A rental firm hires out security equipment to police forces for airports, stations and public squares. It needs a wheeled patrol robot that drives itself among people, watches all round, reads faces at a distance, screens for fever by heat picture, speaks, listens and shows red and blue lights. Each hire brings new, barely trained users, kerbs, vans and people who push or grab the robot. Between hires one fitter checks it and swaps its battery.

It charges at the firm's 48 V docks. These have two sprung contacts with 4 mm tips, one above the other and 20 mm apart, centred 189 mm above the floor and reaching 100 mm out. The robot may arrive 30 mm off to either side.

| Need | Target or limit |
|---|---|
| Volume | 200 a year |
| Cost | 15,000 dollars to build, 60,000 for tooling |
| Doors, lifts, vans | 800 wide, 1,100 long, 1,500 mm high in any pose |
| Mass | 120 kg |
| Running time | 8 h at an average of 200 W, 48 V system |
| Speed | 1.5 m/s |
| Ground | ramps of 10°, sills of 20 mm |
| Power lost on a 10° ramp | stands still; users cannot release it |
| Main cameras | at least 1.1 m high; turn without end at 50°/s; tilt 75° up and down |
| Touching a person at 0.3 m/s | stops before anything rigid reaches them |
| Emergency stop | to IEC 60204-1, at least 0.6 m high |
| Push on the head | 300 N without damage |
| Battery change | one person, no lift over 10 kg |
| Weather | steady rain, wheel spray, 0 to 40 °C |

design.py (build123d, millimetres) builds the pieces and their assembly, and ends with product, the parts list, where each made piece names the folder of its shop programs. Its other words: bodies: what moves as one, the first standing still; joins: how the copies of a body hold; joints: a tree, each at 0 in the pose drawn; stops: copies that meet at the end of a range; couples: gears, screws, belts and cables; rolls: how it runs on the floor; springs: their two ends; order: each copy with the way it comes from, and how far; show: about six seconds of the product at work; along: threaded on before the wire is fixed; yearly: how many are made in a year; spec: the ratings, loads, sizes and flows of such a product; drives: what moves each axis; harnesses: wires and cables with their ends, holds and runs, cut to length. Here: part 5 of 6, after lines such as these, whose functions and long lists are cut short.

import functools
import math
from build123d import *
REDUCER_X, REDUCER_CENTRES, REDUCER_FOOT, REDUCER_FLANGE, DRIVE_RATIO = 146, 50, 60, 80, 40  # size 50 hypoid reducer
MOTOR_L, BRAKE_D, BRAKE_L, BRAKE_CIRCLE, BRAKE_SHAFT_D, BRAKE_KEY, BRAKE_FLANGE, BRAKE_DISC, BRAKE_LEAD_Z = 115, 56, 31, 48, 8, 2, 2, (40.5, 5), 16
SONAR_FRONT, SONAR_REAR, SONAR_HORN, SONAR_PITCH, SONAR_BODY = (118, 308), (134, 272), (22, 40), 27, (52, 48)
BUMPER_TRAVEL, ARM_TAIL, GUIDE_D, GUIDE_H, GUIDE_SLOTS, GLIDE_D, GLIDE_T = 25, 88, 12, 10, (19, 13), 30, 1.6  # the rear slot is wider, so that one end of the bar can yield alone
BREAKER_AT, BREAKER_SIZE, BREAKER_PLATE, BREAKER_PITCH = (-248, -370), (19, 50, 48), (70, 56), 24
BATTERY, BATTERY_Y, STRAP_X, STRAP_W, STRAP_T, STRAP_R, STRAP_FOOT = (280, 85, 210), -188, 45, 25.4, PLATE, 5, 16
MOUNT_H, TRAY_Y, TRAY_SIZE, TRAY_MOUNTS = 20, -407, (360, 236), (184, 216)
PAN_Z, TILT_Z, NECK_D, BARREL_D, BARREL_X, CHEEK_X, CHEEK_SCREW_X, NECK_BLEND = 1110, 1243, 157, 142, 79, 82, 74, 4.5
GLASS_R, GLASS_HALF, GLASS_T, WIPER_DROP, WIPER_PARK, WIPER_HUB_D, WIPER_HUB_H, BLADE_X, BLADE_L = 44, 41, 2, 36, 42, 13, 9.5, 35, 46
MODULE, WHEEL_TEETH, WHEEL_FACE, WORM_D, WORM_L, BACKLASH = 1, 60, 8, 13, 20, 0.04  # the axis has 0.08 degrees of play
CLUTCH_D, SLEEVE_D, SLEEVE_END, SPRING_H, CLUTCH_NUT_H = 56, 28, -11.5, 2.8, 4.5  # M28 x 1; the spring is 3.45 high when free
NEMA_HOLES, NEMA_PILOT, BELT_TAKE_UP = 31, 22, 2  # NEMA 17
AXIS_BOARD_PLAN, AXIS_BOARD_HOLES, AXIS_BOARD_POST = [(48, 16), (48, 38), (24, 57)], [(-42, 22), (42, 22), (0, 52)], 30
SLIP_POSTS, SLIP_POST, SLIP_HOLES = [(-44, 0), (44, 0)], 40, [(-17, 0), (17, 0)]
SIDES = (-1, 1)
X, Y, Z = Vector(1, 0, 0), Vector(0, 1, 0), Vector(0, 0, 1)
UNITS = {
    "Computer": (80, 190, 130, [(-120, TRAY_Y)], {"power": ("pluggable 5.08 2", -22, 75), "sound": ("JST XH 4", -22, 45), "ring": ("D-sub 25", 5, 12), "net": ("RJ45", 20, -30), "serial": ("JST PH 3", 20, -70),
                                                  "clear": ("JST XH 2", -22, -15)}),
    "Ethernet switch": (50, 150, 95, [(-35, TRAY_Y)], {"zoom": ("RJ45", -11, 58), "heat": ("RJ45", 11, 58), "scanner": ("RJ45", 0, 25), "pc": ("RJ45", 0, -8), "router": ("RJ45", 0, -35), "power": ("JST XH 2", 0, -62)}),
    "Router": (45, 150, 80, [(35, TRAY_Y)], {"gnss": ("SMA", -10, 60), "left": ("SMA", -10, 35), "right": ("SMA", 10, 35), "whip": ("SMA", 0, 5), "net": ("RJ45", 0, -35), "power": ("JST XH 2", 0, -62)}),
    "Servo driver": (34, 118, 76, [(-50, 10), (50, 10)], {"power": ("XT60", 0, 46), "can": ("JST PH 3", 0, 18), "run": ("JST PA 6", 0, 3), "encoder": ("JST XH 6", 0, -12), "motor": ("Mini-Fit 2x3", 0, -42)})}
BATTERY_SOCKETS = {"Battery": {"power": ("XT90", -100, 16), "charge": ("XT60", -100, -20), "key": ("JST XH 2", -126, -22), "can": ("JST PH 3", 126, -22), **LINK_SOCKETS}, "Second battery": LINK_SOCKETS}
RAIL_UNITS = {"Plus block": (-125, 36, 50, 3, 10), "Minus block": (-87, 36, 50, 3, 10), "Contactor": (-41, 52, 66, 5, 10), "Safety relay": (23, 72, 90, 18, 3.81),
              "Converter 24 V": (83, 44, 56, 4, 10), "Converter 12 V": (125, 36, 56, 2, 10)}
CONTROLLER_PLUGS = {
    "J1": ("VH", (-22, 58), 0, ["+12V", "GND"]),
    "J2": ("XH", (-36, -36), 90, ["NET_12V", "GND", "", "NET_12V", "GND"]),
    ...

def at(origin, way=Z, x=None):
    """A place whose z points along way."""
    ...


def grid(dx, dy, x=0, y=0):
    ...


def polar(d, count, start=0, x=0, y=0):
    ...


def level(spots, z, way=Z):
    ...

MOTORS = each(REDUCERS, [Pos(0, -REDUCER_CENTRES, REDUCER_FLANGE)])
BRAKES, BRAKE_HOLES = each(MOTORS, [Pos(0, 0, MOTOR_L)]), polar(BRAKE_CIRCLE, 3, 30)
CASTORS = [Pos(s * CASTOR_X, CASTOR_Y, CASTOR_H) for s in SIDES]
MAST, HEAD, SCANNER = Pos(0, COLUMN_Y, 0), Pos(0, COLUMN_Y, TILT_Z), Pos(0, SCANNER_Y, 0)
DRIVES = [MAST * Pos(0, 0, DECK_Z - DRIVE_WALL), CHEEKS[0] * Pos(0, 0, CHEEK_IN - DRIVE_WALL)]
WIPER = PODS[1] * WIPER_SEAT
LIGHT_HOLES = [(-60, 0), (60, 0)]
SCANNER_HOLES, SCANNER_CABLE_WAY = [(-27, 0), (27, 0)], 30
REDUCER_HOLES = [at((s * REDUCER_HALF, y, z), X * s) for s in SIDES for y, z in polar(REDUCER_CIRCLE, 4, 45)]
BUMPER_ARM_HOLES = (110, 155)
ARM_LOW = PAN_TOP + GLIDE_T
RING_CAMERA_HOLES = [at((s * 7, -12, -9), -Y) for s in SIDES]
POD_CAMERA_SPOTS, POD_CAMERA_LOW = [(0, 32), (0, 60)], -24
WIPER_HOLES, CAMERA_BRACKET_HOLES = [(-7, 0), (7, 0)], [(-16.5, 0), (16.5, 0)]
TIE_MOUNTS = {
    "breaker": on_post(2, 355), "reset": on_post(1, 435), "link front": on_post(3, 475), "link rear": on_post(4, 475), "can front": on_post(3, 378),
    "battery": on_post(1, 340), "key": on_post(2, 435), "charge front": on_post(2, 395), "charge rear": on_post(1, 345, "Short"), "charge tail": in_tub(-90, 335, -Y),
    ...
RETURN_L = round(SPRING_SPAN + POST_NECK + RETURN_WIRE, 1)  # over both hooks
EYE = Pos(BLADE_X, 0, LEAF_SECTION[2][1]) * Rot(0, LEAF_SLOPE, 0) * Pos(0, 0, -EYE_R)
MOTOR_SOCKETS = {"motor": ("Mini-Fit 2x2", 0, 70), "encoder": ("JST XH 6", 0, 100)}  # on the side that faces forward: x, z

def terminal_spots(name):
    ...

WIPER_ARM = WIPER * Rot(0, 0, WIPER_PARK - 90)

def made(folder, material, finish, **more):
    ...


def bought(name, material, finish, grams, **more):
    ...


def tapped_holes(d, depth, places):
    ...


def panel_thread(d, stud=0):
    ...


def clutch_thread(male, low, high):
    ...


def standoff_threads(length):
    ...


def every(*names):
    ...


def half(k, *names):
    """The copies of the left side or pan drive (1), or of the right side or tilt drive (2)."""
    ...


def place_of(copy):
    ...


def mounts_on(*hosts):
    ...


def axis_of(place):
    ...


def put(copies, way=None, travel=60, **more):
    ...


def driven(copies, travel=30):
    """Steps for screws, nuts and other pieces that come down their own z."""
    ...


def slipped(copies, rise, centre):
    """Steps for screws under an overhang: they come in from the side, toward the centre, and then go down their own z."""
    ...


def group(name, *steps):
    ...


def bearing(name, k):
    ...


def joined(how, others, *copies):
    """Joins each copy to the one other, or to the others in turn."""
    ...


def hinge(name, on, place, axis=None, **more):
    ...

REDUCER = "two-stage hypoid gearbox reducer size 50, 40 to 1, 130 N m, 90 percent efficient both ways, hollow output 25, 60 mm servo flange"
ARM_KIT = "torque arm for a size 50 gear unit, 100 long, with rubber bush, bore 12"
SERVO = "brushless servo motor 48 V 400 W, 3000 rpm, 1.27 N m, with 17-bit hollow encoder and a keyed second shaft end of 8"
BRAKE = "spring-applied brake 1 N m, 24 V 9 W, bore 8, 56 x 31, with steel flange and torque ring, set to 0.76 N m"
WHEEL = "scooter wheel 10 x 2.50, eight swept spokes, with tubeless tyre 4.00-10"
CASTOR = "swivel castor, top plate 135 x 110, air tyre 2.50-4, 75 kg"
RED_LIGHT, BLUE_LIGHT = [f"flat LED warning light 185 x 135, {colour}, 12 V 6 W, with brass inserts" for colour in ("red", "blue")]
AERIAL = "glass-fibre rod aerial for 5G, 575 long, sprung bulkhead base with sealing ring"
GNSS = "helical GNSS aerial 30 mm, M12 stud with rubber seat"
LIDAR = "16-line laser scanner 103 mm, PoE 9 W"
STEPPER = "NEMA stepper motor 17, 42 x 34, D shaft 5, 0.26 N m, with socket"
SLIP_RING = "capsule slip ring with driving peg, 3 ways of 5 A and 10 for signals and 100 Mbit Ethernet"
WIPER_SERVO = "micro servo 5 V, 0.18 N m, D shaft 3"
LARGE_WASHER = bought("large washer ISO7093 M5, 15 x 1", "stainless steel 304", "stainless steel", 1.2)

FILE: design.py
SHAFT_CIRCLIP = bought("shaft circlip DIN 471 25 x 1.2, groove 23.9 x 1.3", "spring steel", "blackened spring steel", 1.8, flexible=True)
PIECES = {
    "Chassis pan": made("chassis_pan", "mild steel S235", "black paint"),
    "Pan nut M4": {"bought": "CLINCH M4"},
    "Pan nut M6": {"bought": "CLINCH M6"},
    "Long post": made("long_post", "mild steel S235", "black paint"),
    "Short post": made("short_post", "mild steel S235", "black paint"),
    "Top rail": made("top_rail", "mild steel S235", "black paint"),
    "Low rail": made("low_rail", "mild steel S235", "black paint"),
    "Cross tube": made("cross_tube", "mild steel S235", "black paint"),
    "Axle pad": made("axle_pad", "mild steel S235", "black paint"),
    "Torque pin": made("torque_pin", "mild steel S235", "black paint"),
    "Castor pad": made("castor_pad", "mild steel S235", "black paint"),
    "Rear floor": made("rear_floor", "mild steel S235", "black paint"),
    "Bulkhead": made("bulkhead", "mild steel S235", "black paint"),
    "Grommet": bought("slit grommet for a 16 mm hole, bore 10", "rubber", "black rubber", 1),
    "Bridge": made("bridge", "structural steel S355", "black paint"),
    "Bridge nut": bought("hexagon weld nut DIN 929 M8", "steel", "black paint", 5.3, threads=tapped_holes(8, 7.4, [Pos(0, 0, 6.5)])),
    "Floor boss": made("floor_boss", "mild steel S235", "black paint"),
    "Tail plate": made("tail_plate", "mild steel S235", "black paint"),
    "Tail boss": made("tail_boss", "mild steel S235", "black paint"),
    "Lid bracket": made("lid_bracket", "mild steel S235", "black paint"),
    "Lid nut": {"bought": "CLINCH M5"},
    "Lid stay": made("lid_stay", "mild steel S235", "zinc steel"),
    "Stay washer": {"bought": "NYLON M5"},
    "Stay screw": {"bought": "ISO4762 M5x40"},
    "Stay nut": {"bought": "ISO7040 M5"},
    "Stay rest": made("stay_rest", "mild steel S235", "black paint"),
    "Breaker plate": made("breaker_plate", "mild steel S235", "black paint"),
    "Tub": made("tub", "ABS", "white paint"),
    "Lid": made("lid", "ABS", "white paint"),
    "Cowl": made("cowl", "ABS", "white paint"),
    "Tub flange": made("tub_flange", "ABS", "white plastic"),
    "Vent guard": made("vent_guard", "aluminium 5052-H32", "aluminium"),
    "Vent filter": made("vent_filter", "foam", "black rubber"),
    "Vent cover": made("vent_cover", "aluminium 5052-H32", "white paint"),
    "Vent nut": {"bought": "CLINCH M4"},
    "Vent screw": {"bought": "ISO7380 M4x10", "finish": "stainless steel"},
    "Axle gasket": made("axle_gasket", "foam", "black rubber"),
    "Floor seal": bought("self-adhesive EPDM sponge strip 10 x 8, cut to 420", "foam", "black rubber", 5),
    "Tail seal": bought("self-adhesive EPDM sponge strip 10 x 8, cut to 254", "foam", "black rubber", 3),
    "Lid rib": made("lid_rib", "ABS", "white plastic"),
    "Rib foot": {"bought": "FOOT 10x3"},
    "Lid collar": made("lid_collar", "rubber EPDM", "black rubber"),
    "Collar ring": made("collar_ring", "ABS", "white plastic"),
    "Cowl dam": made("cowl_dam", "ABS", "white plastic"),
    "Cowl seal": bought("self-adhesive EPDM sponge strip 10 x 8, cut to 340", "foam", "black rubber", 4),
    "Shell washer": LARGE_WASHER,
    "Tub screw": {"bought": "ISO7380 M5x10", "finish": "stainless steel"},
    "Lid washer": LARGE_WASHER,
    "Lid screw": {"bought": "ISO7380 M5x12", "finish": "stainless steel"},
    "Cowl screw": {"bought": "ISO7380 M5x10", "finish": "stainless steel"},
    "Reducer case": bought(REDUCER, "aluminium A380", "aluminium", 2400, threads=tapped_holes(8, 14, REDUCER_HOLES) + tapped_holes(5, 11, level(polar(70, 4, 45, 0, -REDUCER_CENTRES), REDUCER_FLANGE))),
    "Reducer wheel": bought(REDUCER, "steel", "ground steel", 1300),
    "Reducer pinion": bought(REDUCER, "steel", "ground steel", 400),
    "Torque arm": bought(ARM_KIT, "steel", "zinc steel", 260),
    "Torque bush": bought(ARM_KIT, "rubber", "black rubber", 20),
    "Reducer screw": {"bought": "ISO4762 M8x16"},
    "Reducer circlip": SHAFT_CIRCLIP,
    "Servo motor": bought(SERVO, "aluminium", "black paint", 1050, threads=tapped_holes(3, 10, level(BRAKE_HOLES, MOTOR_L))),
    "Servo rotor": bought(SERVO, "steel", "ground steel", 420),
    "Servo screw": {"bought": "ISO4762 M5x16"},
    "Brake body": bought(BRAKE, "mild steel S235", "zinc steel", 340),
    "Brake disc": bought(BRAKE, "aluminium", "black paint", 25),
    "Brake screw": {"bought": "ISO4762 M3x40"},
    "Wheel shaft": made("wheel_shaft", "steel C45", "blackened steel"),
    "Axle housing": made("axle_housing", "aluminium 6061-T6", "aluminium"),
    "Drive sleeve": made("drive_sleeve", "steel C45", "zinc steel"),
    "Wheel hub": made("wheel_hub", "aluminium 6061-T6", "aluminium"),
    "Hub bush": bought("wrapped plain bearing, steel-backed PTFE, bore 40, outside 44, 25 long", "steel", "zinc steel", 50),
    "Drive screw": {"bought": "ISO4762 M8x30", "finish": "blackened steel"},
    "Axle bearing inner": {"bought": "BEARING 6205"},
    "Axle bearing outer": {"bought": "BEARING 6205"},
    "Axle circlip": bought("bore circlip DIN 472 52 x 2, groove 55 x 2.15", "spring steel", "blackened spring steel", 8.8, flexible=True),
    "Axle ring": bought("ground inner ring LR 25 x 30 x 12.5", "bearing steel 100Cr6", "ground steel", 20),
    "Axle seal": bought("rotary shaft seal 30 x 52 x 7, type A, nbr", "rubber", "black rubber", 17),
    "Reducer key": bought("parallel key DIN6885 A 8 x 7 x 50, steel C45", "steel C45", "bright steel", 21),
    "Hub key": bought("parallel key DIN6885 A 8 x 7 x 36, steel C45", "steel C45", "bright steel", 15),
    "Housing screw": {"bought": "ISO4762 M8x20"},
    "Hub washer": bought("shaft end washer 8.4 x 52 x 4", "steel", "zinc steel", 65),
    "Hub screw": {"bought": "ISO4762 M8x20"},
    "Tyre": bought(WHEEL, "rubber", "black rubber", 2900),
    "Rim": bought(WHEEL, "aluminium A356", "black paint", 1500),
    "Rim spokes": bought(WHEEL, "aluminium A356", "aluminium", 450),
    "Wheel bolt": {"bought": "ISO4762 M8x16", "finish": "blackened steel"},
    "Castor plate": bought(CASTOR, "steel", "zinc steel", 620),
    "Castor fork": bought(CASTOR, "steel", "#5c5340 paint", 950),
    "Castor hub": bought(CASTOR, "steel", "#6e5a32 paint", 450),
    "Castor tyre": bought(CASTOR, "rubber", "black rubber", 600),
    "Castor bolt": {"bought": "ISO4762 M10x16", "finish": "zinc steel"},
    "Battery": bought("LiFePO4 battery pack 48 V 20 Ah with folding handle, BMS, thermistor, 30 A fuse, key input, a port for a second module in parallel, and a charge port with 15 A fuse that is dead until docked",
                      "steel", "#27477a paint", 8400),
    "Second battery": bought("LiFePO4 battery pack 48 V 20 Ah, parallel module that its main pack wakes, with folding handle, BMS, thermistor and 30 A fuse", "steel", "#27477a paint", 8300),
    "Battery stop": made("battery_stop", "mild steel S235", "black paint"),
    "Stop pad": bought("self-adhesive EPDM sponge strip 9 x 6, with a sliding skin, cut to 50", "foam", "black rubber", 0.4),
    "Battery buffer": bought("rubber stop buffer 20 x 15 M6, one tapped hole", "steel and rubber", "black rubber", 11, threads=tapped_holes(6, 8, [at((0, 0, 0), -Z)])),
    "Buffer screw": {"bought": "ISO7380 M6x8"},
    "Battery strap": made("battery_strap", "mild steel S235", "zinc steel"),
    "Strap pad": bought("self-adhesive EPDM sponge strip 12 x 6, with a sliding skin, cut to 25", "foam", "black rubber", 0.3),
    "Strap screw": {"bought": "ISO4762 M6x12"},
    "Servo driver": bought("servo driver 48 V, 12 A, 30 A peak, CAN, with 24 V logic supply, quick stop, safe torque off, braking current limit, inrush limiter, encoder pulse output and brake output", "aluminium", "dark grey paint", 380),
    "Driver screw": {"bought": "ISO4762 M4x8"},
    "Power rail": bought("top-hat rail EN 60715 35 x 7.5, 320 long", "steel", "zinc steel", 110),
    "Rail screw": {"bought": "ISO4762 M4x8"},
    "Breaker": bought("DC circuit breaker 25 A 60 V, toggle, M12 panel bush", "PA6", "black plastic", 75, threads=[{"male": True, "d": 12, "pitch": 1, "from": [0, 0, 0], "to": [0, 0, 10]}]),
    "Breaker nut": bought("panel nut M12 x 1", "brass", "nickel", 4, threads=panel_thread(12)),
    "Plus block": bought("distribution block 57 A, six ways, with rail clip", "PA6", "light grey plastic", 70),
    "Minus block": bought("distribution block 57 A, six ways, with rail clip", "PA6", "light grey plastic", 70),
    "Contactor": bought("DC contactor 48 V 40 A, coil 24 V with diode, mirror contact, with rail clip", "PA6", "light grey plastic", 260),
    "Safety relay": bought("configurable two-channel safety relay 24 V with speed and direction monitor for two axes, test-pulsed inputs for stop button and a contact pair, switch strip input with muting, "
                           "monitored reset, feedback loop, two status outputs, separately switched instant and delayed outputs limited to 2.5 A, with rail clip", "PA6", "light grey plastic", 380),
    "Converter 24 V": bought("DC converter 48 V to 24 V, 150 W, common minus, short-circuit-proof, with rail clip", "PA6", "light grey plastic", 280),
    "Converter 12 V": bought("DC converter 48 V to 12 V, 100 W, short-circuit-proof, with rail clip", "PA6", "light grey plastic", 260),
    "Rail stop": bought("end clamp for a 35 mm rail, 6 wide", "PA6", "light grey plastic", 8),
    "Tray": made("tray", "aluminium 5052-H32", "aluminium"),
    "Tray skirt": bought("self-adhesive soft foam strip 8 x 21, cut to 1050", "foam", "black rubber", 6),
    "Rubber mount": bought("rubber buffer mount 20 x 20 M6, two tapped holes", "steel and rubber", "black rubber", 17, threads=tapped_holes(6, 8, [Pos(0, 0, MOUNT_H), at((0, 0, 0), -Z)])),
    "Mount screw": {"bought": "ISO7380 M6x8"},
    "Tray screw": {"bought": "ISO7380 M6x8"},
    "Tray nut": {"bought": "CLINCH M4"},
    "Tray standoff": {"bought": "STANDOFF M3x8"},
    "Computer": bought("fanless industrial computer 24 V 70 W with graphics module, video inputs, audio amplifier and a floating watchdog contact", "aluminium", "dark grey paint", 2400),
    "Ethernet switch": bought("five-port Ethernet switch 12 V 15 W with one PoE port", "aluminium", "#33506e paint", 520),
    "Router": bought("5G and Wi-Fi router with GNSS receiver, 12 V 8 W", "aluminium", "black paint", 480),
    "Unit screw": {"bought": "ISO4762 M4x8"},
    "Controller board": made("controller_board", "FR4", "green"),
    "Controller screw": {"bought": "ISO4762 M3x6"},
    "Fan": bought("fan 60 x 25, 12 V 2 W, IP55, with finger guard", "PBT", "black plastic", 55),
    "Fan screw": {"bought": "TAPPING 4.2x13"},
    "Speaker": bought("waterproof loudspeaker 76 mm, 4 ohm, 10 W, with adhesive rim", "steel", "#55584f plastic", 190),
    "Sonar": bought("twin ultrasonic range sensor 5 V, IP67, with adhesive face", "ABS", "white plastic", 25),
    "Charging block": made("charging_block", "PA12", "white plastic"),
    "Charging strip": made("charging_strip", "copper", "nickel"),
    "Strip sleeve": bought("brass spacer 7 x 4.3 x 5", "brass", "nickel", 1),
    "Strip screw": {"bought": "ISO4762 M4x12"},
    "Strip washer": {"bought": "ISO7089 M4"},
    "Block screw": {"bought": "ISO7380 M3x16", "finish": "stainless steel"},
    "Block washer": bought("large washer ISO7093 M3, 9 x 0.8", "stainless steel 304", "stainless steel", 0.35),
    "Block nut": {"bought": "ISO10511 M3"},
    "Key switch": bought("sealed key switch 19 mm, 60 V 1 A, two poles: off, on, and sprung reset", "zinc", "dark grey paint", 40, threads=panel_thread(19, 14)),
    "Key switch nut": bought("panel nut M19 x 1", "brass", "nickel", 6, threads=panel_thread(19)),
    "Stop plate": bought("yellow plate for a 22 mm emergency stop, 60 x 1, self-adhesive", "PC", "#e3b50c plastic", 3),
    "Stop button": bought("sealed emergency stop 22 mm, 40 mm head, 2 NC, short body", "PA6", "red plastic", 55, threads=panel_thread(22, 13)),
    "Stop button nut": bought("panel nut M22 x 1", "PA6", "grey plastic", 4, threads=panel_thread(22)),
    "Bumper bar": made("bumper_bar", "aluminium 6063-T6", "white paint"),
    "Bumper arm": made("bumper_arm", "aluminium 5052-H32", "white paint"),
    "Bumper strip": bought("safety switch strip 32 x 22, 570 long, 24 V, switches at 25 N and 3 mm, self-adhesive", "rubber EPDM", "black rubber", 260),
    "Bumper plug": bought("ribbed end plug for 25.4 x 38.1 tube", "LDPE", "white plastic", 6),
    "Bumper sleeve": bought("steel spacer 12 x 6.2 x 10", "stainless steel 303", "stainless steel", 6.5),
    "Glide washer": bought("acetal thrust washer 12.3 x 30 x 1.6", "acetal (POM)", "white plastic", 1.3),
    "Bumper washer": bought("body washer 6.4 x 30 x 2", "stainless steel 304", "stainless steel", 10.7),
    "Bumper screw": {"bought": "ISO4762 M6x20"},
    "Spring post": bought("grooved anchor post for tension springs, M4 x 6, hexagon 8, 21 high", "stainless steel 303", "stainless steel", 9, threads=[{"male": True, "d": 4, "pitch": 0.7, "from": [0, 0, 0], "to": [0, 0, -6]}]),
    "Bumper spring": made("bumper_spring", "stainless steel 304", "stainless steel"),
    "Red light base": bought(RED_LIGHT, "ABS", "chrome", 190, threads=tapped_holes(5, 10, level(LIGHT_HOLES, 0, -Z))),
    "Red light lens": bought(RED_LIGHT, "PC", "#a8384c plastic", 90),
    "Blue light base": bought(BLUE_LIGHT, "ABS", "chrome", 190, threads=tapped_holes(5, 10, level(LIGHT_HOLES, 0, -Z))),
    "Blue light lens": bought(BLUE_LIGHT, "PC", "#2f4f96 plastic", 90),
    "Light gasket": made("light_gasket", "foam", "black rubber"),
    "Light spacer": {"bought": "ISO7089 M5"},
    "Light washer": LARGE_WASHER,
    "Light screw": {"bought": "ISO7380 M5x12"},
    "Aerial base": bought(AERIAL, "brass", "nickel", 110, threads=panel_thread(16, 16)),
    "Aerial rod": bought(AERIAL, "glass fibre", "white plastic", 130),
    "Aerial nut": bought("panel nut M16 x 1", "brass", "nickel", 7, threads=panel_thread(16)),
    "Whip aerial": bought("Wi-Fi whip aerial 150 mm, M12 stud with sealing ring", "brass", "black paint", 35, threads=panel_thread(12, 14)),
    "GNSS aerial": bought(GNSS, "ASA", "#e2dfb8 plastic", 30, threads=panel_thread(12, 14)),
    "GNSS seat": bought(GNSS, "rubber EPDM", "black rubber", 5),
    "Climate probe": bought("air temperature probe 5 V, M12 stud with sealing ring", "ASA", "white plastic", 12, threads=panel_thread(12, 14)),
    "Stud nut": bought("panel nut M12 x 1", "brass", "nickel", 4, threads=panel_thread(12)),
    "Pedestal gasket": made("pedestal_gasket", "rubber EPDM", "black rubber"),
    "Pedestal foot": made("pedestal_foot", "aluminium 6061-T6", "white paint"),
    "Pedestal tube": made("pedestal_tube", "aluminium 6061-T6", "white paint"),
    "Pedestal top": made("pedestal_top", "aluminium 6061-T6", "white paint"),
    "Pedestal washer": {"bought": "NYLON M4"},
    "Pedestal screw": {"bought": "ISO7380 M4x14", "finish": "stainless steel"},
    "Scanner gasket": made("scanner_gasket", "rubber EPDM", "black rubber"),
    "Scanner base": bought(LIDAR, "aluminium", "light grey paint", 300, threads=tapped_holes(5, 10, level(SCANNER_HOLES, 0, -Z))),
    "Scanner window": bought(LIDAR, "PC", "black plastic", 380),
    "Scanner top": bought(LIDAR, "aluminium", "white paint", 200),
    "Scanner screw": {"bought": "ISO4762 M5x12"},
    "Foot flange": made("foot_flange", "aluminium 6061-T6", "white paint"),
    "Column foot": made("column_foot", "aluminium 6061-T6", "white paint"),
    "Foot screw": {"bought": "ISO4762 M8x22"},

    "Column gasket": made("column_gasket", "foam", "black rubber"),
    "Column": made("column", "aluminium 6061-T6", "white paint"),
    "Column screw": {"bought": "ISO10642 M4x10", "finish": "white paint"},
    "Camera ring": made("camera_ring", "aluminium 6061-T6", "white paint"),
    "Camera carrier": made("camera_carrier", "PA12", "black plastic"),
    "Ring cap": made("ring_cap", "aluminium 6061-T6", "white paint"),
    "Ring O-ring": {"bought": "ORING 145x1.5"},
    "Ring gasket": made("ring_gasket", "rubber EPDM", "light grey plastic"),
    "Base gasket": made("base_gasket", "rubber EPDM", "light grey plastic"),
    "Carrier washer": {"bought": "NYLON M3"},
    "Carrier screw": {"bought": "TAPPING 2.9x19", "finish": "stainless steel"},
    "Cap screw": {"bought": "ISO10642 M4x20"},
    "Window mask": made("window_mask", "foam", "black rubber"),
    "Ring glass": bought("toughened glass disc 36 x 2", "glass", "clear", 5),
    "Microphone mesh": bought("acoustic mesh disc 37.6 x 2, water-repellent", "PET", "black plastic", 1),
    "Ring camera": bought("wide-angle video camera 24 mm, 110 degrees, 12 V 1 W", "aluminium", "black paint", 30, threads=tapped_holes(3, 6, RING_CAMERA_HOLES)),
    "Ring camera screw": {"bought": "ISO4762 M3x25"},
    "Microphone": bought("microphone capsule 14 mm with socket", "aluminium", "black paint", 4),
    "Pan base": made("pan_base", "aluminium A356", "white paint"),
    "Base screw": {"bought": "ISO4762 M6x25", "finish": "stainless steel"},
    "Base plug": {"bought": "ISO4026 M6x6", "finish": "white paint"},
    "Pan spindle": made("pan_spindle", "steel C45", "blackened steel"),
    "Bearing spacer": made("bearing_spacer", "aluminium 6061-T6", "aluminium"),
    "Inner spacer": made("inner_spacer", "aluminium 6061-T6", "aluminium"),
    "Spindle screw": {"bought": "ISO4762 M4x12"},
    "Head bearing inner": {"bought": "BEARING 6805"},
    "Head bearing outer": {"bought": "BEARING 6805"},
    "Base circlip": bought("bore snap ring without lugs, 37 x 1.5, 3 wide, for a circlip groove 39 x 1.6", "spring steel", "blackened spring steel", 3.7, flexible=True),
    "Spindle circlip": SHAFT_CIRCLIP,
    "Head seal": bought("rotary shaft seal 28 x 40 x 7, type A, nbr", "rubber", "black rubber", 9.9),
    "Head housing": made("head_housing", "aluminium A356", "white paint"),
    "Drive cheek": made("drive_cheek", "aluminium 6061-T6", "white paint"),
    "Idle cheek": made("idle_cheek", "aluminium 6061-T6", "white paint"),
    "Cheek O-ring": {"bought": "ORING 127x1.5"},
    "Cheek screw": {"bought": "ISO7380 M3x12", "finish": "stainless steel"},
    "Tilt shaft": made("tilt_shaft", "steel C45", "blackened steel"),
    "Worm wheel": made("worm_wheel", "phosphor bronze", "bronze"),
    "Worm": made("worm", "steel C45", "bright steel"),
    "Worm holder": made("worm_holder", "aluminium 6061-T6", "aluminium"),
    "Motor plate": made("motor_plate", "steel DC01", "zinc steel"),
    "Clutch hub": made("clutch_hub", "steel C45", "blackened steel", threads=clutch_thread(True, SLEEVE_END, -WHEEL_FACE / 2 - 1)),
    "Clutch spring": bought("disc spring DIN 2093 C, 56 x 28.5 x 1.5, 2620 N", "spring steel", "blackened spring steel", 21.5),
    "Clutch nut": made("clutch_nut", "phosphor bronze", "bronze", threads=clutch_thread(False, 0, CLUTCH_NUT_H)),
    "Clutch set screw": {"bought": "ISO4026 M5x16"},
    "Stop pin": {"bought": "ISO2338 6x14"},
    "Home magnet": {"bought": "MAGNET 6x3"},
    "Worm bearing inner": {"bought": "BEARING 625"},
    "Worm bearing outer": {"bought": "BEARING 625"},
    "Holder washer": {"bought": "ISO7089 M4"},
    "Holder screw": {"bought": "ISO4762 M4x14"},
    "Holder dowel": {"bought": "ISO2338 3x10"},
    "Plate screw": {"bought": "ISO4762 M3x8"},
    "Stepper": bought(STEPPER, "steel", "black paint", 170, threads=tapped_holes(3, 4.5, level(grid(NEMA_HOLES, NEMA_HOLES), 0))),
    "Stepper rotor": bought(STEPPER, "steel", "ground steel", 50),
    "Stepper screw": {"bought": "ISO4762 M3x5"},
    "Motor pulley": bought("GT2 toothed pulley with set-screw hub, 16 teeth, bore 5", "aluminium 6061", "aluminium", 3.3, threads=tapped_holes(3, 4, [at((6.5, 0, 3), X)])),
    "Worm pulley": bought("GT2 toothed pulley with set-screw hub, 20 teeth, bore 5", "aluminium 6061", "aluminium", 5.5, threads=tapped_holes(3, 5.5, [at((8, 0, 3), X)])),
    "Pulley set screw": {"bought": "ISO4026 M3x4"},
    "Belt": bought("timing belt round-tooth 2 mm, 6 wide, endless, 110 long, 55 teeth", "rubber", "black rubber", 0.8, flexible=True),
    "Axis board": made("axis_board", "FR4", "green"),
    "Board standoff": bought("hexagon standoff M3 x 30, male and female", "brass", "nickel", 6, threads=standoff_threads(AXIS_BOARD_POST)),
    "Board screw": {"bought": "ISO4762 M3x6"},
    "Slip ring plate": made("slip_ring_plate", "mild steel S235", "zinc steel"),
    "Slip ring standoff": bought("hexagon standoff M3 x 40, male and female", "brass", "nickel", 8, threads=standoff_threads(SLIP_POST)),
    "Slip ring stator": bought(SLIP_RING, "PC", "black plastic", 22),
    "Slip ring rotor": bought(SLIP_RING, "PC", "black plastic", 8),
    "Slip ring screw": {"bought": "ISO4762 M3x6"},
    "Post screw": {"bought": "ISO4762 M3x8"},
    "Pod hub": made("pod_hub", "aluminium 6061-T6", "aluminium"),
    "Pod body": made("pod_body", "aluminium 6063-T6", "white paint"),
    "Pod bezel": made("pod_bezel", "ASA", "white plastic"),
    "Pod back": made("pod_back", "ASA", "white plastic"),
    "Pod hub O-ring": {"bought": "ORING 33x1.5"},
    "Pod gasket": made("pod_gasket", "foam", "light grey plastic"),
    "Camera bracket": made("camera_bracket", "aluminium 5052-H32", "aluminium"),
    "Bracket screw": {"bought": "TAPPING 2.9x9.5"},
    "Sun shield": made("sun_shield", "aluminium 5052-H32", "white paint"),
    "Pod hub screw": {"bought": "ISO10642 M3x8"},
    "Pod set screw": {"bought": "ISO4026 M5x6"},
    "Pod washer": {"bought": "NYLON M3"},
    "Pod insert": {"bought": "INSERT M3x4"},
    "Pod screw": {"bought": "ISO7380 M3x8", "finish": "stainless steel"},
    "Shield screw": {"bought": "ISO7380 M3x8", "finish": "stainless steel"},
    "Thermal camera": bought("thermal network camera module 384 x 288, 12 V 3 W", "aluminium", "black paint", 220, threads=tapped_holes(3, 6, level(POD_CAMERA_SPOTS, POD_CAMERA_LOW, -Z))),
    "Zoom camera": bought("zoom network camera block 20 x, 12 V 5 W", "aluminium", "black paint", 280, threads=tapped_holes(3, 6, level(POD_CAMERA_SPOTS, POD_CAMERA_LOW, -Z))),
    "Camera screw": {"bought": "ISO4762 M3x6"},
    "Thermal window": bought("germanium window 88 x 82 x 2, carbon-coated", "germanium", "black plastic", 62),
    "Zoom window": bought("tinted glass window 88 x 82 x 2, drilled", "glass", "black plastic", 29),
    "Wiper servo": bought(WIPER_SERVO, "aluminium", "black paint", 11, threads=tapped_holes(2, 4, level(WIPER_HOLES, 0))),
    "Wiper output": bought(WIPER_SERVO, "stainless steel 303", "bright steel", 2),
    "Wiper screw": {"bought": "ISO4762 M2x6"},
    "Wiper hub": made("wiper_hub", "aluminium 6061-T6", "aluminium"),
    "Wiper arm": made("wiper_arm", "stainless spring steel 301", "stainless steel"),
    "Arm screw": {"bought": "ISO4762 M2x5", "finish": "stainless steel"},
    "Wiper yoke": made("wiper_yoke", "PA12", "white plastic"),
    "Blade pin": {"bought": "ISO2338 2.5x10", "finish": "stainless steel"},
    "Wiper blade": made("wiper_blade", "rubber EPDM", "black rubber"),
    "Wiper O-ring": {"bought": "ORING 3x1"},
    "Wiper set screw": {"bought": "ISO4026 M3x5", "finish": "stainless steel"},
    "Tie mount": bought("self-adhesive cable tie mount 19 x 19", "PA6", "white plastic", 1),
    "Column mount": bought("self-adhesive cable tie mount 19 x 19 for curved walls", "PA6", "white plastic", 1),
}
HANDS = [(1, "left", -X), (2, "right", X)]
WORM_DRIVES = [(1, "pan", "chassis"), (2, "tilt", "head")]
AXLE_PARTS = ("Wheel shaft", "Reducer wheel", "Reducer circlip", "Axle bearing inner", "Axle ring", "Reducer key", "Hub key", "Drive sleeve", "Hub washer", "Hub screw")
FREEWHEEL = ("Wheel hub", "Hub bush", "Drive screw", "Tyre", "Rim", "Rim spokes", "Wheel bolt")  # screwed to the axle, and so one body with it
CLUTCH = ("Worm wheel", "Clutch hub", "Clutch spring", "Clutch nut", "Clutch set screw", "Home magnet")  # one body, as the wheel slips only when it is forced
DRIVE_FIXED = ("Worm holder", "Motor plate", "Worm bearing outer", "Holder washer", "Holder screw", "Holder dowel", "Plate screw", "Stepper", "Stepper screw", "Belt", "Axis board", "Board standoff", "Board screw")

BODIES = {
    "chassis": ["Chassis pan-1"],
    "head": [*every("Head housing", "Pan spindle", "Spindle screw", "Spindle circlip", "Drive cheek", "Idle cheek", "Cheek O-ring", "Cheek screw", "Slip ring rotor", "Inner spacer", "Stop pin"),
             *half(1, *CLUTCH, "Head bearing inner"), *half(2, "Head bearing outer", *DRIVE_FIXED), "Head seal-2", "Head seal-3", *mounts_on("Head")],
    "pods": [*every("Tilt shaft", "Pod hub", "Pod body", "Pod bezel", "Pod back", "Sun shield", "Pod hub screw", "Pod set screw", "Pod screw", "Shield screw", "Thermal camera", "Zoom camera",
                    "Camera bracket", "Bracket screw", "Camera screw", "Thermal window", "Zoom window", "Wiper servo", "Wiper screw", "Wiper O-ring", "Pod hub O-ring", "Pod gasket", "Pod washer", "Pod insert"),
             *half(2, *CLUTCH, "Head bearing inner")],
    "wiper": every("Wiper output", "Wiper hub", "Wiper arm", "Arm screw", "Wiper set screw"),
    "blade": every("Wiper yoke", "Blade pin", "Wiper blade"),
    "bumper": [*every("Bumper bar", "Bumper arm", "Bumper strip", "Bumper plug"), *half(1, "Spring post")]}
JOINTS = [hinge("pan", "chassis", MAST * Pos(0, 0, PAN_Z), moves="head"), hinge("tilt", "head", HEAD, [1, 0, 0], moves="pods", range=[-90, 90]), hinge("wiper", "pods", WIPER, range=[-2 * WIPER_PARK, 0]),
          hinge("blade", "wiper", WIPER_ARM * at(EYE.position, Y), range=[-1, 1]),
          {"name": "bumper", "type": "slide", "on": "chassis", "moves": "bumper", "at": [0, BUMPER_ARM_HOLES[1], ARM_LOW], "axis": [0, -1, 0], "range": [0, BUMPER_TRAVEL]}]
STOPS = [{"joint": "bumper", "at": travel, "between": ["Bumper arm-1", "Bumper sleeve-2"]} for travel in (0, BUMPER_TRAVEL)]
SPRINGS = [{"copy": copy, "from": ["bumper", place_of(copy).position], "to": ["chassis", (place_of(copy) * Pos(0, 0, RETURN_L)).position]} for copy in every("Bumper spring")]
COUPLES = []
AXIS_DRIVES = [{"joint": "wiper", "by": ["Wiper servo-1", "Wiper output-1"], "rated": 0.1, "peak": 0.18, "speed": 180}]
# At 100 kg the castors lift when each wheel brakes with 38 N m, or 37 down a slope of 15 degrees. So the drivers limit the torque that brakes or reverses to BRAKING at the wheel, and only forward drive has the peak.
# The hypoid reducer runs back freely down to standstill; cold, at an efficiency of 0.8, that limit gives 38 N m, which leaves no margin.
# Without power the spring brake gives 34 N m (38 cold): at 120 kg that is 2.4 m/s2, and enough to hold the robot on 14 degrees.
BRAKING = 34
for k, hand, out in HANDS:
    BODIES |= {f"{hand} wheel": half(k, *AXLE_PARTS, *FREEWHEEL),
               f"{hand} rotor": half(k, "Servo rotor", "Reducer pinion", "Brake disc"), f"{hand} swivel": half(k, "Castor fork"), f"{hand} castor": half(k, "Castor hub", "Castor tyre")}
    JOINTS += [hinge(f"{hand} wheel", "chassis", place_of(f"Axle bearing inner-{2 * k}"), [1, 0, 0]), hinge(f"{hand} rotor", "chassis", MOTORS[k - 1]),
               hinge(f"{hand} swivel", "chassis", CASTORS[k - 1]), hinge(f"{hand} castor", f"{hand} swivel", place_of(f"Castor hub-{k}"))]
    COUPLES += [{"follows": f"{hand} rotor", "drive": f"{hand} wheel", "ratio": DRIVE_RATIO, "between": [f"Reducer pinion-{k}", f"Reducer wheel-{k}"], "unit": True}]
    AXIS_DRIVES += [{"joint": f"{hand} wheel", "by": [f"Servo motor-{k}", f"Servo rotor-{k}"], "rated": 45, "peak": 71, "braking": BRAKING, "speed": 450, "brake": True}]  # 1.27 N m x 40 x 0.9; the driver limits the peak; 1.8 m/s
for k, axis, on in WORM_DRIVES:
    BODIES |= {f"{axis} worm": [*half(k, "Worm", "Worm bearing inner", "Worm pulley"), f"Pulley set screw-{2 * k - 1}"], f"{axis} rotor": [*half(k, "Stepper rotor", "Motor pulley"), f"Pulley set screw-{2 * k}"]}
    JOINTS += [hinge(f"{axis} worm", on, place_of(f"Worm-{k}")), hinge(f"{axis} rotor", on, place_of(f"Stepper-{k}"))]
    COUPLES += [{"follows": f"{axis} worm", "drive": axis, "ratio": WHEEL_TEETH * (-1) ** k, "between": [f"Worm-{k}", f"Worm wheel-{k}"]},
                {"follows": f"{axis} rotor", "drive": f"{axis} worm", "between": [f"Motor pulley-{k}", f"Worm pulley-{k}"], "belt": f"Belt-{k}"}]
    AXIS_DRIVES += [{"joint": axis, "by": [f"Stepper-{k}", f"Stepper rotor-{k}"], "rated": 2.6, "peak": 3.9, "speed": (60, 40)[k - 1]}]  # a third and a half of 0.26 N m x 75 x 0.4

# Screws and nuts that touch only metal go in with medium threadlocker, which also seals the threads that run through a wall.
# It would craze ABS and ASA: there they go in dry, with a nylon patch, and an M5 gets 0.8 N m, which is 5 MPa under its large washer.
JOINS = [
    *joined("weld", "Chassis pan-1", *every("Long post", "Axle pad", "Torque pin", "Floor boss", "Battery stop", "Bulkhead")),  # MIG
    *joined("weld", "Bridge-1", "Cross tube-1", "Cross tube-2", *every("Bridge nut")),
    *joined("weld", "Rear floor-1", *every("Low rail", "Short post", "Bulkhead")),
    *joined("weld", "Top rail-1", "Breaker plate-1"),
    *[join for k in (1, 2) for join in [
        *joined("weld", f"Top rail-{k}", *half(k, "Long post", "Short post", "Lid bracket", "Stay rest"), *every("Cross tube")[:3]),
        *joined("weld", f"Low rail-{k}", f"Long post-{2 * k}", f"Castor pad-{k}", "Cross tube-4"),
        *joined("weld", f"Tail plate-{k}", f"Short post-{k}", "Cross tube-3", *half(k, "Tail boss")),
        *joined("press", f"Wheel shaft-{k}", *half(k, "Axle bearing inner", "Axle ring")),
        *joined("press", f"Wheel hub-{k}", f"Hub bush-{k}"),
        *joined("press", [f"Pod back-{k}"] * 2 + [f"Pod bezel-{k}"] * 2, *half(k, "Pod insert")),  # knurled, and set in hot
        *joined("press", f"Axle housing-{k}", f"Axle seal-{k}"),
        *joined("press", f"Worm-{k}", *half(k, "Worm bearing inner")),  # a light js5 fit against a shoulder
        *joined("press", f"Worm holder-{k}", *half(k, "Worm bearing outer"))]],
    *joined("weld", "Bumper bar-1", *every("Bumper arm")),  # TIG
    *joined("weld", "Pedestal tube-1", "Pedestal foot-1", "Pedestal top-1"),
    *joined("weld", "Foot flange-1", "Column foot-1"),
    *joined("press", every("Lid bracket"), *every("Lid nut")),
    *joined("press", "Chassis pan-1", *every("Pan nut M4", "Pan nut M6")),
    *joined("press", "Drive cheek-1", "Stop pin-1", *half(2, "Holder dowel")),
    *joined("press", "Pan base-1", *half(1, "Holder dowel")),
    *joined("press", "Vent guard-1", *every("Vent nut")),
    *joined("press", "Tray-1", *every("Tray nut", "Tray standoff")),
    *joined("press", "Bumper bar-1", *every("Bumper plug")),
    *joined("press", "Pan spindle-1", *half(1, "Head bearing inner")),
    *joined("press", ["Drive cheek-1", "Idle cheek-1"], *half(2, "Head bearing outer")),
    *joined("press", ["Pan base-1", "Drive cheek-1", "Idle cheek-1"], *every("Head seal")),
    *joined("clamp", "Power rail-1", *every(*RAIL_UNITS, "Rail stop")),
    *joined("glue", "Tub-1", *every("Speaker", "Sonar", "Tub flange", "Vent guard", "Floor seal", "Tail seal", "Axle gasket")),
    *joined("glue", "Rear floor-1", "Tray skirt-1"),
    *joined("glue", "Lid-1", *every("Lid rib", "Collar ring", "Stop plate")),
    *joined("glue", "Collar ring-1", "Lid collar-1"),
    *joined("glue", sorted(every("Lid rib") * 2), *every("Rib foot")),
    *joined("glue", "Cowl-1", *every("Cowl dam", "Cowl seal")),
    *joined("glue", every("Aerial base"), *every("Aerial rod")),  # by their maker
    *joined("glue", "Bumper bar-1", "Bumper strip-1"),
    *joined("glue", every("Battery strap"), *every("Strap pad")),
    *joined("glue", half(2, "Battery stop"), *every("Stop pad")),
    *joined("glue", "Camera ring-1", *every("Window mask", "Microphone mesh")),
    *joined("glue", every("Window mask"), *every("Ring glass")),
    *joined("glue", "Camera carrier-1", *every("Microphone")),
    *joined("glue", every("Clutch hub"), *every("Clutch nut")),  # threadlocker, once the slip is set
    *joined("glue", every("Clutch nut"), *every("Home magnet")),
    *joined("glue", every("Pod bezel"), "Thermal window-1", "Zoom window-1"),
    *joined("glue", [host for host, place in TIE_MOUNTS.values()], *every("Tie mount")),
    *joined("glue", "Column-1", "Column mount-1"),
    *joined("glue", "Wiper yoke-1", "Wiper blade-1", "Blade pin-1")]


def axle_steps(k, hand, out):
    return [
        group(f"{hand} shaft", put(f"Wheel shaft-{k}"), put(bearing("Axle", 2 * k - 1), -out, 160), put(bearing("Axle", 2 * k), out, 90), put(f"Axle ring-{k}", out), put(f"Reducer circlip-{2 * k}", -out, 110)),
        group(f"{hand} axle", put(f"Axle housing-{k}"), put(f"@{hand} shaft", out, 200), put(f"Axle circlip-{k}", out), put(f"Axle seal-{k}", out), put(half(k, "Reducer key", "Hub key"), Z, 20)),
        put(f"@{hand} axle", out, 200), *driven(half(k, "Housing screw")), put(f"Reducer circlip-{2 * k - 1}", -out, 15), put(f"Drive sleeve-{k}", out),
        group(f"{hand} hub", put(f"Wheel hub-{k}"), put(f"Hub bush-{k}", -out, 40)), put(f"@{hand} hub", out), put(f"Hub washer-{k}", out), put(f"Hub screw-{k}", out),
        put(half(k, "Rim", "Rim spokes", "Tyre"), out, 150), *driven(half(k, "Wheel bolt", "Drive screw"), 80)]


def worm_drive_steps(k, axis):
    frame = Plane(DRIVES[k - 1])
    along, inward, away = frame.x_dir, frame.y_dir, -frame.z_dir
    return [
        group(f"{axis} worm set", put(f"Worm-{k}"), put(bearing("Worm", 2 * k - 1), -along, 20), put(bearing("Worm", 2 * k), along, 40)),
        group(f"{axis} drive", put(f"Worm holder-{k}"), put(f"@{axis} worm set", along, 80), put(f"Motor plate-{k}", along), *driven(half(k, "Plate screw")),
              put(half(k, "Stepper", "Stepper rotor"), -along, 80), *driven(half(k, "Stepper screw")), put(half(k, "Motor pulley", "Worm pulley"), along, 30),
              *driven(half(k, "Pulley set screw"), 8), put(f"Belt-{k}", in_place="wound")),  # the endless belt goes on together with its pulleys
        group(f"{axis} clutch", put(f"Clutch hub-{k}"), *[put(copy, away, 30) for copy in half(k, "Worm wheel", "Clutch spring", "Clutch nut", "Home magnet")])], [
        put(f"@{axis} clutch", away, 200), put(f"Clutch set screw-{k}", -along, 80),
        put(f"@{axis} drive", path=[-inward * 5.2, away * 200]), *driven(half(k, "Holder dowel")), put(half(k, "Holder washer"), path=[away * 22, along * 1, away * 200]),
        *driven(half(k, "Holder screw")), *driven(half(k, "Board standoff")), put(f"Axis board-{k}", away, 200), *driven(half(k, "Board screw"))]


def pod_steps(k, hand, out, camera):
    wiper = [put(["Wiper servo-1", "Wiper output-1"], -Y, 100), *driven(every("Wiper screw")), put("Wiper O-ring-1", Y, 20)] * (camera == "Zoom")
    return [
        group(f"{hand} pod hub", put(f"Pod hub-{k}"), put(f"Pod hub O-ring-{k}", out, 30)),
        group(f"{hand} pod", put(f"Pod body-{k}"), put(f"@{hand} pod hub", -out), *driven(half(k, "Pod hub screw"))),
        put(f"@{hand} pod", out), *driven(half(k, "Pod set screw"), 100),
        group(f"{hand} module", put(f"Camera bracket-{k}"), put(f"{camera} camera-1", Z), *driven(half(k, "Camera screw"))),
        group(f"{hand} camera", put(f"Pod bezel-{k}"), *driven(half(k, "Pod insert")[2:], 10), put(f"@{hand} module", -Y, 100), *driven(half(k, "Bracket screw"), 90), *wiper, put(f"{camera} window-1", Y)),
        put(f"Pod gasket-{2 * k}", Y), put(f"@{hand} camera", Y, 120), put(f"Pod gasket-{2 * k - 1}", -Y),
        group(f"{hand} back", put(f"Pod back-{k}"), *driven(half(k, "Pod insert")[:2], 10)), put(f"@{hand} back", -Y)]


PAN_BENCH, PAN_FITTING = worm_drive_steps(1, "pan")
TILT_BENCH, TILT_FITTING = worm_drive_steps(2, "tilt")
ORDER = [
    # The frame is welded and coated; clinch nuts are pressed into their sheets before that
    put("Chassis pan-1"), *driven(every("Pan nut M4", "Pan nut M6", "Axle pad", "Floor boss")), *[put(f"Torque pin-{k}", -out) for k, hand, out in HANDS],
    put(every("Long post", "Battery stop"), Z, 150), put(every("Low rail"), -Y), put("Cross tube-4", Z), put(every("Castor pad"), -Z),
    put("Bulkhead-1", -Z, 150), put("Rear floor-1", Z), put(every("Short post"), Z), put(every("Top rail"), Z), put(every("Cross tube")[:3], Z), put("Bridge-1", Z), *driven(every("Bridge nut")),
    *driven(every("Tail plate")), *driven(every("Tail boss")),
    *[step for k in range(1, 5) for step in (group(f"bracket {k}", put(f"Lid bracket-{k}"), *driven([f"Lid nut-{k}"], 10)), put(f"@bracket {k}", X * SIDES[k > 2]))],
    put(every("Stay rest", "Breaker plate"), -Z, 30), put("Grommet-1", Y, 20), put("Grommet-2", Z, 20), *driven(mounts_on("Long post", "Short post", "Cross tube", "Bridge"), 40),
    *driven(every("Stay screw"), 50), *driven(every("Stay washer")[::2]), *[put(f"Lid stay-{k}", -out, 30) for k, hand, out in HANDS], *driven(every("Stay washer")[1::2]), *driven(every("Stay nut")),
    # Drives, supply and electronics
    *[group(f"{hand} gearmotor", put(half(k, "Reducer case", "Reducer wheel", "Reducer pinion")), put(half(k, "Servo motor", "Servo rotor"), Z), *driven(half(k, "Servo screw") + mounts_on(f"Reducer case-{k}"), 170),
            put(half(k, "Brake body", "Brake disc"), Z), *driven(half(k, "Brake screw"), 50), put(half(k, "Torque arm", "Torque bush"), out), *driven(half(k, "Reducer screw"))) for k, hand, out in HANDS],
    *[put(f"@{hand} gearmotor", path=[out * -30, Y * 330]) for k, hand, out in HANDS],
    *[group(f"strap {k}", put(f"Battery strap-{k}"), put(f"Strap pad-{k}", -Z, 20)) for k in range(1, 5)], put(["@strap 1", "@strap 2"], Y, 300), *driven(half(1, "Strap screw"), 200),
    *driven(every("Battery buffer")), *driven(every("Buffer screw")),
    put("Breaker-1", -Z, 40), *driven(["Breaker nut-1"]),
    put(every("Servo driver"), Y, 250), put(every("Driver screw"), path=[Z * 100, Y * 300]),
    group("power rail", put("Power rail-1"), *[put(copy, X, 320) for copy in ("Rail stop-1", *every(*RAIL_UNITS), "Rail stop-2")]), put("@power rail", Y, 120), *driven(every("Rail screw")),
    put([*every("Fan"), *mounts_on("Rear floor")], -Z), *driven(every("Fan screw")), put(every("Rubber mount", "Tray skirt"), Z), *driven(every("Mount screw"), 150),
    group("tray", put("Tray-1"), put(every("Tray nut", "Tray standoff"), -Z, 15), put(every("Computer", "Ethernet switch", "Router", "Controller board"), Z), *driven(every("Unit screw", "Controller screw"))),
    put("@tray", Z, 300), *driven(every("Tray screw")),
    put(every("Stop pad"), Z, 400), put("Second battery-1", path=[Y * (2 - BATTERY[1]), Z * 400]), put("Battery-1", Z, 400), *[put(f"@strap {k + 2}", path=[Z * 20, Y * -20, Z * 380]) for k in (1, 2)], *driven(half(2, "Strap screw"), 400),
    # Tub, wheels and bumper
    group("guard", put("Vent guard-1"), *driven(every("Vent nut"), 10)),
    group("tub", put("Tub-1"), put(every("Floor seal", "Tail seal"), Z, 250), *driven(every("Axle gasket")), put("Tub flange-1", Z), put("@guard", Z),
          *driven(["Vent filter-1"]), *driven(["Vent cover-1"]), *driven(every("Vent screw")), put(every("Speaker") + half(1, "Sonar"), -Y, 40), put(half(2, "Sonar"), Y, 40), put("Charging block-1", -Y), *driven(every("Charging strip")),
          *driven(every("Block screw")), *driven(every("Block washer")), *driven(every("Block nut")),
          *driven(mounts_on("Tub")), put(every("Strip sleeve"), axis_of(place_of("Strip washer-1")), 20), *driven(every("Strip washer")), *driven(every("Strip screw"))),
    put("@tub", -Z, 420), *driven(every("Shell washer")[:-2]), *driven(every("Tub screw")), *driven(["Key switch-1"], 50), *driven(["Key switch nut-1"], 35),
    *[step for hand in HANDS for step in axle_steps(*hand)],
    *[put(half(k, "Castor plate", "Castor fork", "Castor hub", "Castor tyre"), -Z, 150) for k in (1, 2)],
    *[put(every("Castor bolt")[2 * k:2 * k + 2], path=[Z * -20, X * 15 * SIDES[k % 2], Z * -280]) for k in range(4)],
    group("bumper", put("Bumper bar-1"), put(every("Bumper arm"), -Y), *driven(every("Bumper plug")), put("Bumper strip-1", Y)), *driven(half(1, "Glide washer")), put("@bumper", Y, 200),
    *driven(every("Bumper sleeve")), *driven(half(2, "Glide washer")), *driven(every("Bumper washer")), *driven(every("Bumper screw", "Spring post")), put(every("Bumper spring"), Z, 30),
    # Cowl, scanner, column and lid
    group("cowl", put("Cowl-1"), put("Cowl dam-1", Z), put(every("Cowl seal"), -Z, 160)), put("@cowl", Z, 200), *driven(every("Shell washer")[-2:]), *driven(every("Cowl screw")),
    group("scanner", put("Pedestal tube-1"), put("Pedestal foot-1", -Z), put("Pedestal top-1", Z), put("Scanner gasket-1", Z), put(every("Scanner base", "Scanner window", "Scanner top"), Z), *driven(every("Scanner screw"), 200)),
    put("Pedestal gasket-1", Z), put("@scanner", Z), *driven(every("Pedestal washer"), 320), *driven(every("Pedestal screw"), 320),
    group("foot", put("Foot flange-1"), put("Column foot-1", Z)), put("@foot", Z), *driven(every("Foot screw")),
    put("Column gasket-1", Z), put("Column-1", Z), put("Column mount-1", path=[Y * -20, Z * 160]), *driven(half(1, "Column screw"), 15),
    group("lid", put("Lid-1"), put(every("Lid rib", "Collar ring"), -Z, 100), put(every("Rib foot", "Lid collar"), -Z, 100), put(every("Light gasket", "Light spacer"), Z),
          put(every("Red light base", "Red light lens"), Z), put(every("Blue light base", "Blue light lens"), Z), *[put(half(k, "Aerial base", "Aerial rod"), Z) for k in (1, 2)],
          put(every("Whip aerial", "Climate probe"), Z), put(every("GNSS aerial", "GNSS seat"), Z), put("Stop plate-1", Z), put("Stop button-1", Z), *driven(["Stop button nut-1"], 40), *driven(every("Light washer")), *driven(every("Light screw", "Aerial nut", "Stud nut"))),
    put("@lid", Z, 400), *driven(every("Lid washer")), *driven(every("Lid screw")),  # for service it slides up the column on to its stays, and the tray or the battery comes out under it
    group("carrier", put("Camera carrier-1"), *[put(copy, path=[Vector(axis_of(place_of(copy))) * -16, Z * 60]) for copy in every("Microphone", "Ring camera")], *driven(every("Ring camera screw"))),
    group("ring", put("Camera ring-1"), put("@carrier", Z, 120), *driven(every("Carrier washer", "Microphone mesh", "Window mask")), *driven(every("Carrier screw", "Ring glass")),
          put("Ring O-ring-1", -Z, 20), put("Ring gasket-1", Z), put("Ring cap-1", Z), *driven(every("Cap screw"))),
    put("@ring", Z), *driven(half(2, "Column screw"), 15),
    # The head is built on the bench
    *PAN_BENCH, *TILT_BENCH,
    group("pan bearing", put("Pan base-1"), put(bearing("Head", 1), Z), put("Bearing spacer-1", Z), put("Inner spacer-1", Z), put(bearing("Head", 2), Z), put("Base circlip-1", Z), put("Head seal-1", Z)),  # a sleeve on the lower inner ring presses it on the spindle
    group("slip ring", put("Slip ring plate-1"), put(["Slip ring stator-1", "Slip ring rotor-1"], -Z), *driven(every("Slip ring screw"), 40)),
    group("tilt unit", put("Drive cheek-1"), put("Stop pin-1", X, 20), put(bearing("Head", 3), -X), put("Head seal-2", -X), put("Cheek O-ring-1", X), put("Tilt shaft-1", X), *TILT_FITTING),
    group("idle cheek", put("Idle cheek-1"), put(bearing("Head", 4), X), put("Head seal-3", X), put("Cheek O-ring-2", -X)),
    group("head", put("Head housing-1"), put(mounts_on("Head"), path=[Z * 70, X * 100]), put("Pan spindle-1", -Z), *driven(every("Spindle screw")), put("@pan bearing", -Z, 100), *PAN_FITTING[:2], put("Spindle circlip-1", -Z),
          *driven(every("Slip ring standoff")), put("@slip ring", -Z), *driven(every("Post screw")), *driven(every("Base plug")), *PAN_FITTING[2:],
          put("@tilt unit", -X, 220), put("@idle cheek", X), *driven(every("Cheek screw")), *pod_steps(*HANDS[0], "Thermal"), *pod_steps(*HANDS[1], "Zoom"),
          *driven(every("Pod washer")), *driven(every("Pod screw")), put(every("Sun shield"), Z, 100), *driven(every("Shield screw")),
          group("wiper", put("Wiper yoke-1"), put("Wiper blade-1", -Y), put("Wiper arm-1", Y), *driven(["Blade pin-1"], 15)),
          put("Wiper hub-1", Y), *driven(["Wiper set screw-1"]), put("@wiper", Y), *driven(every("Arm screw"))),
    put("Base gasket-1", Z), put("@head", Z, 80), *slipped(every("Base screw"), 30, MAST)]  # with the head panned 45 degrees either way, a straight driver reaches two of them

# Wiring
# Rails
#   48 V        battery (two modules of 20 Ah in parallel, 30 A fuse; the key switch wakes it) > 25 A breaker under the lid > plus block > the two converters; the charge port leads to the strips at the tail
#   48 V drive  plus block > contactor > both servo drivers, 10 A each
#   24 V, 6 A   converter > computer 3 A, and the safety relay, which feeds the drivers' logic, the contactor's coil and the head's motors (controller J10 > J3)
#   12 V, 8 A   converter > controller board J1, with fuses there for switch and router (J2, 3 A), pod cameras (J3, 1.5 A), lights (J4, 2 A) and fans (J5, 0.75 A)
#   5 V, 3.3 V  made on each board, for sonars, probe, wiper and logic
# Stop circuit
#   The stop button opens RUN and cuts HEAD_24V at once: pan, tilt and wiper stand, the cameras stay on, and the drivers brake with BRAKING, 2.4 m/s2 at 120 kg.
#   After 1 s STO and the contactor drop and the spring brakes close; the drivers' logic stays alive. The relay latches until the key is turned on to "reset",
#   and only if the contactor's mirror contact is closed; the head then finds its home again.
#   The relay itself reads each wheel's speed and direction from PULSE_A and PULSE_B. It trips likewise over 0.3 m/s, unless two floating contacts, each on a test pulse of its own, say that
#   the stopping way is free: CLEAR_A on the controller board (sonars) and CLEAR_B in the computer (scanner). A watchdog opens each when its program stops beating.
#   Both open at every standstill, and the relay latches if one stays closed; CLEAR_SEEN reads them back to the controller.
#   The bumper strip opens only RUN, and doesn't latch. From 0.3 m/s on the level the robot runs 3 mm to switch, 6 in 20 ms and 18 braking: 27, or 34 near an end, of the 36 that strip (11) and sprung bar (25) give.
#   Once the wheels stand, the relay mutes the strip, tells the controller by BUMP, and gives RUN again for backing off at 0.15 m/s; a wheel that turns forward then trips it.
# Motors and sensors
#   wheel motors with brakes, encoders   their servo drivers, by "motor" and "encoder"; drivers and battery answer the controller over "CAN"
#   pan and tilt steppers, 1 A at 24 V   their axis boards, by "stepper"; each board carries its home switch, and hangs on the RS-485 of "Mast" and "Head"
#   wiper servo, pod cameras             tilt board J4 (spare on the pan board), by "Head"; the cameras' Ethernet goes in twisted pairs through the slip ring to the switch
#   ring cameras, microphones, speakers  the computer, by "Ring" and "Speakers"; the scanner takes data and power from the switch
#   sonars, probe, lights, fans          the controller board, by "sonars", "Lid" and "Fans"
COLOURS = ["white", "brown", "green", "yellow", "grey", "violet", "blue", "orange"]
ETHERNET, ETHERNET_PINS, RING_WAYS = ["TX+", "TX-", "RX+", "RX-"], (1, 2, 3, 6), range(1, 5)
CONTROLLER, PAN_BOARD, TILT_BOARD, SWITCH = "Controller board-1", "Axis board-1", "Axis board-2", "Ethernet switch-1"
HEAD_AMPS = [0.7, 1.4, 0.7, 0.05, 0.05]


def end(copy, by, spot, out=Z, row=X, **more):
    """An end on a copy, from the piece's own coordinates."""
    mouth = Plane(place_of(copy) * at(spot, out, row))
    return {"on": copy, "by": by, "at": mouth.origin, "out": mouth.z_dir, "row": mouth.x_dir, **more}


def socket(copy, name):
    unit = copy.rsplit("-", 1)[0]
    top, sockets = (BATTERY[2], BATTERY_SOCKETS[unit]) if unit in BATTERY_SOCKETS else UNITS[unit][2::2]
    kind, x, y = sockets[name]
    return end(copy, kind, (x, y, top - 2), keyed=f"sleeve marked {name}")


def terminals(unit, first, count=1):
    (x, y), (height, pitch) = terminal_spots(unit)[first], RAIL_UNITS[unit][2::2]
    return end(f"{unit}-1", "ferrule", (x + (count - 1) * pitch / 2, y, height), pitch=pitch)


def header(board, ref):
    return {"board": board, "ref": ref}


def fork(spot, along):
    return {"at": spot, "along": along}


def ties(d, *names):
    """Holds for a bundle of that diameter on the tie mounts of these names."""
    saddles = {name: Plane(TIE_MOUNTS[name][1] * Pos(0, 0, 4.8 + d / 2)) for name in names}
    return {name: {"tie": f"Tie mount-{list(TIE_MOUNTS).index(name) + 1}", "at": saddle.origin, "along": saddle.y_dir} for name, saddle in saddles.items()}


def covered(cover, *via):
    return {"via": via, "cover": cover}


def wires(size, a, b, nets, amps=0.05, first=(1, 1)):
    def colour(k, net):
        return "black" if net.endswith(("GND", "0V")) else "red" if net.endswith("V") else COLOURS[k % 8]

    return [[net, f"{a}.{first[0] + k}", f"{b}.{first[1] + k}", f"{size} {colour(k, net)}", amps[k] if isinstance(amps, list) else amps] for k, net in enumerate(nets)]


def cable(kind, d, a, b, nets, first=(1, 1)):
    return {"kind": kind, "d": d, "from": a, "to": b, "cores": [[net, str(first[0] + k), str(first[1] + k), COLOURS[k], 0.1] for k, net in enumerate(nets)]}


def harness(name, ends, holds, runs, leads=(), cables=(), after="Bumper screw-1"):
    return {"name": name, "after": after, "ends": ends, "holds": holds, "runs": runs, "wires": list(leads), "cables": list(cables)}


def link(name, a, b, way, size, nets, amps=0.05, holds=None, cover=None, **more):
    run = ["a", *way, "b"]
    return harness(name, {"a": a, "b": b}, holds or {}, [covered(cover, *run) if cover else run], wires(size, "a", "b", nets, amps), **more)


def ready_made(name, kind, d, a, b, way, holds=None, **more):
    return harness(name, {"a": a, "b": b}, holds or {}, [["a", *way, "b"]], cables=[{"kind": kind, "d": d, "from": "a", "to": "b", "amps": 0.2}], **more)


def drive_wiring(k, hand, s):
    driver, x = f"Servo driver-{k}", s * UNITS["Servo driver"][3][1][0]
    motor, encoder = [end(f"Servo motor-{k}", kind, (u, 30, z), Y) for kind, u, z in MOTOR_SOCKETS.values()]
    return [
        harness(f"{hand} drive supply", {"driver": socket(driver, "power"), "plus": terminals("Contactor", k), "minus": terminals("Minus block", k)}, {"y": fork(*[((-60, 80, 303), Y), ((-10, 66, 323), -X)][k - 1])},
                [["driver", (56, 100)[k - 1], "y", (70, 105)[k - 1], "plus"], ["y", (95, 135)[k - 1], "minus"]],
                wires("AWG12 silicone", "driver", "plus", ["DRIVE_48V"], 10) + wires("AWG12 silicone", "driver", "minus", ["0V"], 10, (2, 1))),
        link(f"{hand} run", terminals("Safety relay", 12 * k - 12, 6), socket(driver, "run"), [[250, (-25, 45, 350)], [230, (66, 50, 345)]][k - 1], "AWG22", ["LOGIC_24V", "GND", "RUN", "STO", "PULSE_A", "PULSE_B"],
             [0.5, 0.5, 0.05, 0.05, 0.05, 0.05], cover="yellow sleeve"),
        harness(f"{hand} motor", {"driver": socket(driver, "motor"), "motor": motor, "brake": end(f"Brake body-{k}", "lead", (0, BRAKE_D / 2, BRAKE_LEAD_Z), Y, pitch=1.6)},
                {**ties(8, f"{hand.lower()} motor"), "y": fork((s * 160, 30, 335), Z)},
                [covered("ties", "driver", 110, f"{hand.lower()} motor", 65, "y", 90, (s * 150, 30, 375), "motor"), covered("twisted", "y", 145, (s * 168, 28, 390), (s * 160, 8, 434), "brake")],
                wires("AWG16 silicone", "driver", "motor", ["U", "V_PHASE", "W", "FRAME"], [8, 8, 8, 0]) + wires("AWG22 silicone", "driver", "brake", ["BRAKE+", "BRAKE-"], 0.4, (5, 1))),
        harness(f"{hand} encoder", {"a": socket(driver, "encoder"), "b": encoder}, {}, [["a", 285, (x, 5, 340), (s * 85, 40, 403), (s * 128, 30, 412), "b"]],
                cables=[cable("3x2x0.14 screened cable", 5, "a", "b", ["+5V", "GND", "CLOCK+", "CLOCK-", "DATA+", "DATA-"])])]


def sonar_wiring(name, ref, first, holds, runs):
    nets = CONTROLLER_PLUGS[ref][3]
    ends = {hand: end(f"Sonar-{first + k - 1}", "JST PH 4", (0, SONAR_BODY[1] / 2, -7.75), Y, keyed="by the length of its branch") for k, hand, out in HANDS}
    return harness(name, {"board": header(CONTROLLER, ref), **ends}, holds, runs, wires("AWG26", "board", "left", nets[:4]) + wires("AWG26", "board", "right", nets[4:], first=(5, 1)))


def aerial_lead(name, copy, stud, way, holds=None):
    return ready_made(f"{name} aerial lead", "coax RG174", 2.8, socket("Router-1", name), end(copy, "SMA", (0, 0, -stud), -Z), way, holds, after="Column-1")


def data_cable(name, first):
    return {"kind": "2x2x0.14 screened data cable", "d": 4, "from": name, "to": "data",
            "cores": [[f"{name.upper()}_{net}", str(pin), str(first + k), COLOURS[k], 0.05] for k, (net, pin) in enumerate(zip(ETHERNET, ETHERNET_PINS))]}


HARNESSES = [
    # Supply
    harness("Battery", {"pack": socket("Battery-1", "power"), "trip": end("Breaker-1", "ferrule", (0, 0, -BREAKER_SIZE[2]), -Z, Y, pitch=BREAKER_PITCH), "plus": terminals("Plus block", 0), "minus": terminals("Minus block", 0)},
            {**ties(9, "breaker", "battery"), "y": fork((-184, -140, 356), Y), "z": fork((-160, 112, 312), X)},
            [["pack", 205, (-115, -205, 440), (-160, -185, 425), (-176, -170, 375), "y", 130, "breaker", 195, (-235, -345, 375), "trip"], ["y", 225, "battery", 58, "z", 100, "plus"], ["z", 130, (-110, 106, 290), "minus"]],
            wires("AWG12 silicone", "pack", "trip", ["PACK_48V"], 25) + wires("AWG12 silicone", "trip", "plus", ["+48V"], 25, (2, 1)) + wires("AWG12 silicone", "pack", "minus", ["0V"], 25, (2, 1))),
    link("Battery link", socket("Battery-1", "link"), socket("Second battery-1", "link"), [145, (84, BATTERY_Y, 445)], "AWG12 silicone", ["PACK_48V", "0V"], 15),
    link("Battery sync", socket("Battery-1", "sync"), socket("Second battery-1", "sync"), [135, (110, BATTERY_Y, 420)], "AWG26", ["SYNC_H", "SYNC_L", "WAKE", "GND"], cover="twisted"),
    link("Contactor link", terminals("Plus block", 2), terminals("Contactor", 5), [120, (-88, 130, 266)], "AWG12 silicone", ["+48V"], 20),

    harness("Converters", {"plus": terminals("Plus block", 4, 2), "minus": terminals("Minus block", 3, 2), "high": terminals("Converter 24 V", 6, 2), "low": terminals("Converter 12 V", 2, 2)},
            {"y": fork((-50, 202, 262), X), "z": fork((55, 202, 262), X)}, [["plus", 105, "y", 110, "z", 105, "low"], ["minus", 80, "y"], ["z", 74, "high"]],
            [wire for k, to in ((1, "high"), (2, "low")) for wire in wires("AWG12 silicone", "plus", to, ["+48V"], 3.5, (k, 1)) + wires("AWG12 silicone", "minus", to, ["0V"], 3.5, (k, 2))]),
    link("Relay supply", terminals("Converter 24 V", 4, 2), terminals("Safety relay", 34, 2), [90, (66, 160, 285)], "AWG18", ["+24V", "GND"], 2.5),
